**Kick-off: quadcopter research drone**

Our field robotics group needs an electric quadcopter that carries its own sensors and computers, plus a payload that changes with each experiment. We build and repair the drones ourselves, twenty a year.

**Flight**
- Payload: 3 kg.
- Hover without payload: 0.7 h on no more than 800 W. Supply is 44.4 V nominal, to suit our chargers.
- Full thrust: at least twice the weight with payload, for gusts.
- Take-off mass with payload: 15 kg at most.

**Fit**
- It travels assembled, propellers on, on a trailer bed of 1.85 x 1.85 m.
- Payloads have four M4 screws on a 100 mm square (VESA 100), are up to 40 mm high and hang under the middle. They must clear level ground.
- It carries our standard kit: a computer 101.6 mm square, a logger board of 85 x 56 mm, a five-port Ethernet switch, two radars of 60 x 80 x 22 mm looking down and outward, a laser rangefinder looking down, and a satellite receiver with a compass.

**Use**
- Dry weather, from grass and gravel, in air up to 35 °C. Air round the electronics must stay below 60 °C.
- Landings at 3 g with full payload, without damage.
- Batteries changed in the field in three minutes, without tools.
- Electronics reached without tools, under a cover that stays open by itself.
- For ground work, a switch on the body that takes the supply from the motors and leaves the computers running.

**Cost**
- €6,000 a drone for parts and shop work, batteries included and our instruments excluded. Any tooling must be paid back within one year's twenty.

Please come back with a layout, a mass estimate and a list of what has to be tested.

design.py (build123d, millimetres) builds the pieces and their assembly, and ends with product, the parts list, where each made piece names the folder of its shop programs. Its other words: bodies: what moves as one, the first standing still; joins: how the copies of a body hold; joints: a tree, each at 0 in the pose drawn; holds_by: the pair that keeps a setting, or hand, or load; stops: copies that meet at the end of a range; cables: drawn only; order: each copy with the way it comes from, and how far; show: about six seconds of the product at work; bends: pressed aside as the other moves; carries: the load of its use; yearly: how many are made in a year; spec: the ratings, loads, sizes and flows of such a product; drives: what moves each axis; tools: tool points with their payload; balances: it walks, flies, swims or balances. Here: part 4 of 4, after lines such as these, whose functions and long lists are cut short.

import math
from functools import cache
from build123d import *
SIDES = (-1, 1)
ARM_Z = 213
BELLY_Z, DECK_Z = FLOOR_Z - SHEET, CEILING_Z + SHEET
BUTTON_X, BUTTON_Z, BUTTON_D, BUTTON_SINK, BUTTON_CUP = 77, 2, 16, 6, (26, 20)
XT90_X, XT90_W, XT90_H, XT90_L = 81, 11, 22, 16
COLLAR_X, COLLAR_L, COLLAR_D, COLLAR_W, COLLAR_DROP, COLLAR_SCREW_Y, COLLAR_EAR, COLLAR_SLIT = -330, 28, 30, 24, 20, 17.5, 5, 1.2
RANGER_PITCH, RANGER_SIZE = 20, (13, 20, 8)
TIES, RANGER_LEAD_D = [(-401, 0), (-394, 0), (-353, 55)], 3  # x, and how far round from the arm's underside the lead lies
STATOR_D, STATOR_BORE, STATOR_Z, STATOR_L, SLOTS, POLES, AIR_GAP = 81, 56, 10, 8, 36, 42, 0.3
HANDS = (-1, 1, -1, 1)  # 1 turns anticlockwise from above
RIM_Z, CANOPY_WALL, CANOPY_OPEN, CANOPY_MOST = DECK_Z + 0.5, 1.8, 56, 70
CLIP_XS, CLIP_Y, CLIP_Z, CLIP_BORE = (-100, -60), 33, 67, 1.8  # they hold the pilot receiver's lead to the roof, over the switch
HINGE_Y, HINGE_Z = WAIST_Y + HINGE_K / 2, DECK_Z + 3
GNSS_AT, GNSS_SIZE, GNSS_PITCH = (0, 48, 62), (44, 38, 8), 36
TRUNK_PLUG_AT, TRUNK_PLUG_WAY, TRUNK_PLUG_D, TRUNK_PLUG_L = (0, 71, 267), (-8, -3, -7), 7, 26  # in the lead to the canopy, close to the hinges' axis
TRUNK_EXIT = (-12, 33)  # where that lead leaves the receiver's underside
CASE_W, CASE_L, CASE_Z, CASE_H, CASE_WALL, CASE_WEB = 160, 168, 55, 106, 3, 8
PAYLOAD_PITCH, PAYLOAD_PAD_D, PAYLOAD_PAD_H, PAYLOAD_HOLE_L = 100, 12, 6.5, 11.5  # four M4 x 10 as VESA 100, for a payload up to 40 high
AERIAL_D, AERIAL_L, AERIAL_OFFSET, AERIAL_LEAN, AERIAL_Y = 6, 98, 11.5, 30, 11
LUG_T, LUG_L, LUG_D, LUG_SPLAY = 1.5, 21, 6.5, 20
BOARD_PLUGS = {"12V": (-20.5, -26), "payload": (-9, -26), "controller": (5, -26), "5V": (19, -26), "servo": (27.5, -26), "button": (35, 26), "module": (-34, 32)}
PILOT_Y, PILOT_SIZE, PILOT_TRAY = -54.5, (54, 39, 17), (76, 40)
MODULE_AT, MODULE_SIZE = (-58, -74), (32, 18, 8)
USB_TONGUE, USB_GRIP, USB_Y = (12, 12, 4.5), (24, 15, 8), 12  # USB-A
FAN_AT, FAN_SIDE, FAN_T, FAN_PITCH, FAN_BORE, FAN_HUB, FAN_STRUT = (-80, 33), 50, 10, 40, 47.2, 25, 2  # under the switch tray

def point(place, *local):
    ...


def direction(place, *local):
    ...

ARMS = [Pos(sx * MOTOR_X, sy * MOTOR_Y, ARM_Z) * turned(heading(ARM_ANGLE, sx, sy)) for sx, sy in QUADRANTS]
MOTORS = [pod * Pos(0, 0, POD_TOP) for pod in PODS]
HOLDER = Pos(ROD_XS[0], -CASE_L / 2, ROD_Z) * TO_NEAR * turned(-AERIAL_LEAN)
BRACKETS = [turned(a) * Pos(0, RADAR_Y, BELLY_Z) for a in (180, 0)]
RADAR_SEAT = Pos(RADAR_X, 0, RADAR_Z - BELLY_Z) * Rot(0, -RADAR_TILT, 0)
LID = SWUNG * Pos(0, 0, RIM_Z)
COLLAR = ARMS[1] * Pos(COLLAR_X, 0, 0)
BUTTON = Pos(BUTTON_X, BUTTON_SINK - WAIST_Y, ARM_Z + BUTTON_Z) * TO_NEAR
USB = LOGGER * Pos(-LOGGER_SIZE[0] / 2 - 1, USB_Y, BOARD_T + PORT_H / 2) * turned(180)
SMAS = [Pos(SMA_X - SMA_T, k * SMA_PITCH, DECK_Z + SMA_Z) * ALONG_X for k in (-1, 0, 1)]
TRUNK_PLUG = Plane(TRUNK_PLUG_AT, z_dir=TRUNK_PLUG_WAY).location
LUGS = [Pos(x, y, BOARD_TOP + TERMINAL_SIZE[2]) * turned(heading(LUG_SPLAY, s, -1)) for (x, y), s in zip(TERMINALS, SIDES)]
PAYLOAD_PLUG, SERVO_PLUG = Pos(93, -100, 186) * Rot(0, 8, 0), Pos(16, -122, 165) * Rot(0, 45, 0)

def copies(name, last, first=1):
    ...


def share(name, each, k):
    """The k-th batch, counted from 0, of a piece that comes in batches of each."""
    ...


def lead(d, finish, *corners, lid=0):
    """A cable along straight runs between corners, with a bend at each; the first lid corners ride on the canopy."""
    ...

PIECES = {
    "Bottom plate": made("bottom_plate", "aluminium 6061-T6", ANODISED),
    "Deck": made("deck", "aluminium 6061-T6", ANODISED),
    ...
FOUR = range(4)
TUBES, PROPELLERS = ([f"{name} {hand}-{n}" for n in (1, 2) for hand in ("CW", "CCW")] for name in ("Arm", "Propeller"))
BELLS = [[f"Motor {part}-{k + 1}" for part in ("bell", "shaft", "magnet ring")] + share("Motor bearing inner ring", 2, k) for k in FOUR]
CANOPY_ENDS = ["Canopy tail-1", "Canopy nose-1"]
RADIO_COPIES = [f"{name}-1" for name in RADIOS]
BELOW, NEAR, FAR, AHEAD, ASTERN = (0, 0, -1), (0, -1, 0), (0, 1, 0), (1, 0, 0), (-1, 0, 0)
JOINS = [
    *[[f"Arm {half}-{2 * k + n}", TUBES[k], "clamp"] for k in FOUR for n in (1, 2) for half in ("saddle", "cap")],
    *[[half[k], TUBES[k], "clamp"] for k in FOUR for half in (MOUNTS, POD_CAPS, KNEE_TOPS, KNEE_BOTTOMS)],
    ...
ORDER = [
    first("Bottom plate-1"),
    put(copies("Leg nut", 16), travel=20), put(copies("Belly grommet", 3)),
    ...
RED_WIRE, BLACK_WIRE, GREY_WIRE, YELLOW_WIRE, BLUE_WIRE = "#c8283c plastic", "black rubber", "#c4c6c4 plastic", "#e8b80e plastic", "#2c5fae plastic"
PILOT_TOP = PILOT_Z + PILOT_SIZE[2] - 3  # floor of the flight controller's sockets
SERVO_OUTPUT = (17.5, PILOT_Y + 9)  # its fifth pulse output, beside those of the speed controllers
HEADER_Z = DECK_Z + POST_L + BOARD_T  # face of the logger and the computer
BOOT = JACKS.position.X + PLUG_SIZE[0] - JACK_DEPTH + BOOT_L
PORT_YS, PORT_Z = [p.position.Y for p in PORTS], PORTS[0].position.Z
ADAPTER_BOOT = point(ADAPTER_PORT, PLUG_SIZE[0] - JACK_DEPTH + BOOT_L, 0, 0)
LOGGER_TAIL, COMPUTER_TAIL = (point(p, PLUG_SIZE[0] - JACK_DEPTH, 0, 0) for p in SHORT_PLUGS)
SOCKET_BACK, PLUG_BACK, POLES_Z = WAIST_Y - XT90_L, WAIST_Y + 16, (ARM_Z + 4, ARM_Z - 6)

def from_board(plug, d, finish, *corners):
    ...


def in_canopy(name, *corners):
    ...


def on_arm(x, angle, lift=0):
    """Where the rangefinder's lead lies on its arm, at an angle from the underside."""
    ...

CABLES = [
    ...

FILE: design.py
    *[lead(5, colour, (s * XT90_X, SOCKET_BACK, POLES_Z[1]), (s * XT90_X, 52, POLES_Z[1]), *[point(lug, x, 0, LUG_D / 2) for x in (LUG_L + 11, LUG_L)])
      for s, lug, colour in zip(SIDES, LUGS, (RED_WIRE, BLACK_WIRE))],
    lead(5, BLACK_WIRE, (-XT90_X, SOCKET_BACK, POLES_Z[0]), (-XT90_X, 55, POLES_Z[0]), (XT90_X, 55, POLES_Z[0]), (XT90_X, SOCKET_BACK, POLES_Z[0])),  # series link
    from_board("controller", 2, BLACK_WIRE, (0, PILOT_Y + 8, 225), (0, PILOT_Y + 8, PILOT_TOP)),
    from_board("module", 2, RED_WIRE, (-45.5, 22, 208), (-45.5, -40, 206), (-46, -52, 197), (-46, MODULE_AT[1] + MODULE_SIZE[1] / 2, 197)),
    lead(2, BLACK_WIRE, (MODULE_AT[0] + MODULE_SIZE[0] / 2, -79, 197), (-35, -79, 197), (-35, -79, 225), (0, -62.5, 225), (0, -62.5, PILOT_TOP)),
    *[from_board("button", 1.4, colour, (62 + n, 26, 226 + n), (62 + n, -26, 226 + n), (BUTTON_X + 2 * n, -34, ARM_Z + BUTTON_Z), point(BUTTON, 2 * n, 0, -33))
      for n, colour in ((-2, RED_WIRE), (0, "white plastic"), (2, BLACK_WIRE))],
    # up through the deck
    from_board("12V", 2.4, RED_WIRE, (8, 25, 217), (8, 25, 246), (14, -20, 274), (14, -56, 278), (30, -58, 284), (65, -42, 282), (92, -14, 282), (128, -32, 282), (128, -36, 268), (118, -38, 262), (118, -38, HEADER_Z)),
    from_board("12V", 2, RED_WIRE, (-20, 22, 220), (-9, 33, 220), (-9, 33, 250), (-50, 34, 266), (-128, 34, 266), (-128, 27, 288), (-118, 27, 288)),
    lead(1.6, BLACK_WIRE, (FAN_AT[0] - FAN_SIDE / 2, FAN_AT[1], 237), (-125, FAN_AT[1], 237), (-125, 22, 288), (-118, 22, 288)),  # fan to the switch's terminal
    from_board("5V", 2, BLACK_WIRE, (10, 10, 214), (-9, 27, 214), (-9, 27, 252), (-44, 20, 259), (-50, 2, 260), (-50, 2, HEADER_Z)),
    lead(4, BLUE_WIRE, point(USB, USB_GRIP[0], 0, 0), (-178, -4, 254), (-178, -50, 246), (-150, -60, 242), (-126, -30, 242), (-60, -20, 242), (-18, -10, 244), (1, 24, 250), (1, 24, 219),
         (-4, -30, 230), (-14, -62.5, 230), (-14, -62.5, PILOT_TOP)),
    # network
    lead(4, YELLOW_WIRE, (BOOT, PORT_YS[0], PORT_Z), (6, PORT_YS[0], PORT_Z), (12, -63, 282), (-10, -63, 262), (-8, *COMPUTER_TAIL[1:]), COMPUTER_TAIL),
    lead(4, GREY_WIRE, (BOOT, PORT_YS[1], PORT_Z), (2, PORT_YS[1], PORT_Z), (8, -46, 268), (-40, -46, 270), (-92, -36, 264), (-100, -60.5, 248), ADAPTER_BOOT),
    lead(4, GREY_WIRE, (BOOT, PORT_YS[2], PORT_Z), (2, PORT_YS[2], PORT_Z), (2, *LOGGER_TAIL[1:]), LOGGER_TAIL),
    *[lead(4, colour, (BOOT, y, PORT_Z), (BOOT + 10, y, PORT_Z - 4), *way, (s * 76, s * 44, 226), (s * 76, s * 44, 178), (s * 92, s * 38, 164), point(b * RADAR_SEAT, 0, 0, 30), point(b * RADAR_SEAT, 0, 0, 6))
      for s, y, b, colour, way in zip(SIDES, PORT_YS[3:], BRACKETS, (YELLOW_WIRE, GREY_WIRE), (
          [(-3, 30, 262), (-3, 30, 225), (-24, 0, 226), (-66, 0, 226)], [(4, 35, 262), (4, 35, 224), (40, 36, 226)]))],
    lead(3, BLACK_WIRE, (14, -60.5, 243), (30, -60.5, 243), (60, -58, 262), (126, -58, 262), (128, -30, 272), (118, -26, HEADER_Z)),  # adapter to the computer
    *[lead(1.6, BLACK_WIRE, point(p, 0, 0, -8), (118, p.position.Y, p.position.Z), (118, p.position.Y, HEADER_Z)) for p in SMAS],
    # into the canopy: 79 from the receiver to the plug, which is 9 to spare at the stop. When it is shut, the slack lies between
    # the ribs, beside the computer, and nowhere in the swing does it bend under R13
    lead(3, BLACK_WIRE, point(TRUNK_PLUG, 0, 0, TRUNK_PLUG_L), point(TRUNK_PLUG, 0, 0, TRUNK_PLUG_L + 11), (-24, 38, 247), (-3, 38.5, 247), (-3, 38.5, 221), (14, 20, 222), (12, -62.5, 230), (12, -62.5, PILOT_TOP)),
    {"d": 3, "finish": BLACK_WIRE, "through": [["canopy", list(point(LID, *TRUNK_EXIT, GNSS_AT[2] - GNSS_SIZE[2])), direction(LID, *BELOW)],
                                              ["canopy", list(point(LID, -2, 29, 38)), direction(LID, *Vector(8, -1, -4).normalized())],
                                              ["frame", [7, 72, 275], list(Vector(-3, 1, -4).normalized())],
                                              ["frame", list(TRUNK_PLUG_AT), direction(TRUNK_PLUG, 0, 0, 1)]]},
    in_canopy("Telemetry radio", (76, 46, 51.5), (50, 36, 56), (GNSS_SIZE[0] / 2, 36, 58)),
    in_canopy("Pilot receiver", (-128, 44, 39), (-128, 44, 60), (-110, CLIP_Y, CLIP_Z), (-44, CLIP_Y, CLIP_Z), (-33, CLIP_Y, 59.5), (-GNSS_SIZE[0] / 2, CLIP_Y, 59.5)),
    in_canopy("Beacon", (138, 42, 42), (130, 42, 47)),
    # under the body
    lead(RANGER_LEAD_D, BLACK_WIRE, point(COLLAR, RANGER_SIZE[0] / 2, 0, -26), point(COLLAR, 22, 0, -26), on_arm(COLLAR_X + 22, TIES[2][1], 2.8), on_arm(COLLAR_X - 15, TIES[2][1], 2.8),
         on_arm(TIES[2][0] + 1, TIES[2][1]), on_arm(TIES[2][0] - 6, TIES[2][1]), on_arm(-372, 28, 0.8), on_arm(TIES[1][0] + 6, 0), on_arm(TIES[0][0] - 5, 0),
         point(ARMS[1], -425, -4, -26), (118, -76, 182), (75, -52, 180), (75, -52, 201), (50, -56, 228), (16, -62.5, 228), (16, -62.5, PILOT_TOP)),
    from_board("payload", 2.4, BLACK_WIRE, (6, -32, 218), (48, -32, 210), (73, -43, 208), (73, -43, 185), (76, -97, 182), (77, -100, 200), (95, -100, 200), tuple(PAYLOAD_PLUG.position)),
    from_board("servo", 2, BLACK_WIRE, (42, -28, 208), (52, -42, 204), (67, -49, 204), (67, -49, 176), (80, -121, 178), (44, -122, 192), tuple(SERVO_PLUG.position)),
    lead(1, "white plastic", (*SERVO_OUTPUT, PILOT_TOP), (*SERVO_OUTPUT, 223), (*BOARD_PLUGS["servo"], 223), (*BOARD_PLUGS["servo"], 208), (35, -27, 208)),  # the servo's signal joins its lead
    lead(1.6, BLACK_WIRE, point(HOLDER, -AERIAL_OFFSET, 6, AERIAL_Y), (-60, -95, 172), (-69, -48, 174), (-69, -48, 224), (-58, -5, 224), (-22, -5, 224), (-6, 23, 226), (-6, 23, 250),
         (-58, 16, 268), (-58, -8, 268), (-58, -8, HEADER_Z)),  # whip aerial to the logger
]

PAYLOAD_KG = 3

product = {
    "name": "Braced research quadcopter drone",
    "yearly": 20,
    "pieces": PIECES,
    "bodies": {
        "frame": ["Bottom plate-1"],
        **{f"rotor {k + 1}": [*BELLS[k], PROPELLERS[k], f"Propeller plate-{k + 1}", *share("Propeller screw with thread lock", 4, k)] for k in FOUR},
        "canopy": ["Canopy middle-1", *CANOPY_ENDS, "GNSS receiver-1", *RADIO_COPIES, *copies("Hinge insert", 8, 5), *copies("Hinge screw", 8, 5),
                   *[c for name in ("Hinge moving leaf", "Canopy catch", "Catch insert", "Catch screw", "Canopy insert", "GNSS screw") for c in copies(name, 2)]],
        "button": ["Stop button cap-1"],
        "fan": ["Fan rotor-1"],
    },
    "joins": JOINS,
    "joints": [
        *[{"name": f"rotor {k + 1}", "type": "hinge", "on": "frame", "moves": f"rotor {k + 1}", "at": point(MOTORS[k], 0, 0, STATOR_Z),
           "axis": list(Vector(point(MOTORS[k], 0, 0, 1)) - MOTORS[k].position)} for k in FOUR],
        {"name": "canopy", "type": "hinge", "on": "frame", "moves": "canopy", "at": [0, HINGE_Y, HINGE_Z], "axis": [-1, 0, 0],
         "range": [-CANOPY_OPEN, CANOPY_MOST - CANOPY_OPEN], "holds_by": ["Hinge moving leaf-1", "Hinge fixed leaf-1"]},  # both hinges brake it, and the studs keep it shut
        {"name": "stop", "type": "slide", "on": "frame", "moves": "button", "at": list(BUTTON.position), "axis": [0, 1, 0], "range": [0, 2.5]},  # latches in, which arms the motors
        {"name": "fan", "type": "hinge", "on": "frame", "moves": "fan", "at": [*FAN_AT, DECK_Z], "axis": [0, 0, 1]},  # runs while the packs are plugged in
    ],
    "stops": [{"joint": "canopy", "at": CANOPY_MOST - CANOPY_OPEN, "between": ["Canopy middle-1", "Far wall-1"]}],
    "bends": [[f"Catch grommet-{n}", f"Canopy catch-{n}"] for n in (1, 2)],
    # Direct drives; the speed is what a propeller reaches at peak torque.
    "drives": [{"joint": f"rotor {k + 1}", "by": [f"Motor stator-{k + 1}", f"Motor magnet ring-{k + 1}"], "rated": 1.5, "peak": 2.6, "speed": 16800, "brake": False} for k in FOUR],
    "tools": [{"on": "Pack case-1", "at": [0, 0, CASE_Z - PAYLOAD_PAD_H], "payload_kg": PAYLOAD_KG}],  # the payload is screwed to the four inserts under the case
    "carries": [{"on": ["Pack case-1"], "newtons": 10 * PAYLOAD_KG}],
    "balances": True,  # it flies
    "cables": CABLES,
    "order": ORDER,
    "show": [
        {"move": {"canopy": -CANOPY_OPEN}, "seconds": 1.2},
        {"move": {"stop": 2.5}, "seconds": 0.3},
        {"move": {"fan": 2160, **{f"rotor {k + 1}": 2160 * HANDS[k] for k in FOUR}}, "seconds": 3.5, "steady": True},
        {"move": {"canopy": 0, "stop": 0}, "seconds": 1.2},
    ],
    "spec": {"grams": 9700, "volts": 44.4, "watts": 800, "run_hours": 0.7, "use": "outdoor", "rpm": 2800,
             "loads": [{"on": "Motor base-2", "newtons": 70, "way": [0, 0, 1]},  # a rotor's full thrust
                       {"on": "Pack case-1", "newtons": 210}]},  # packs and payload in a landing at 3 g
}
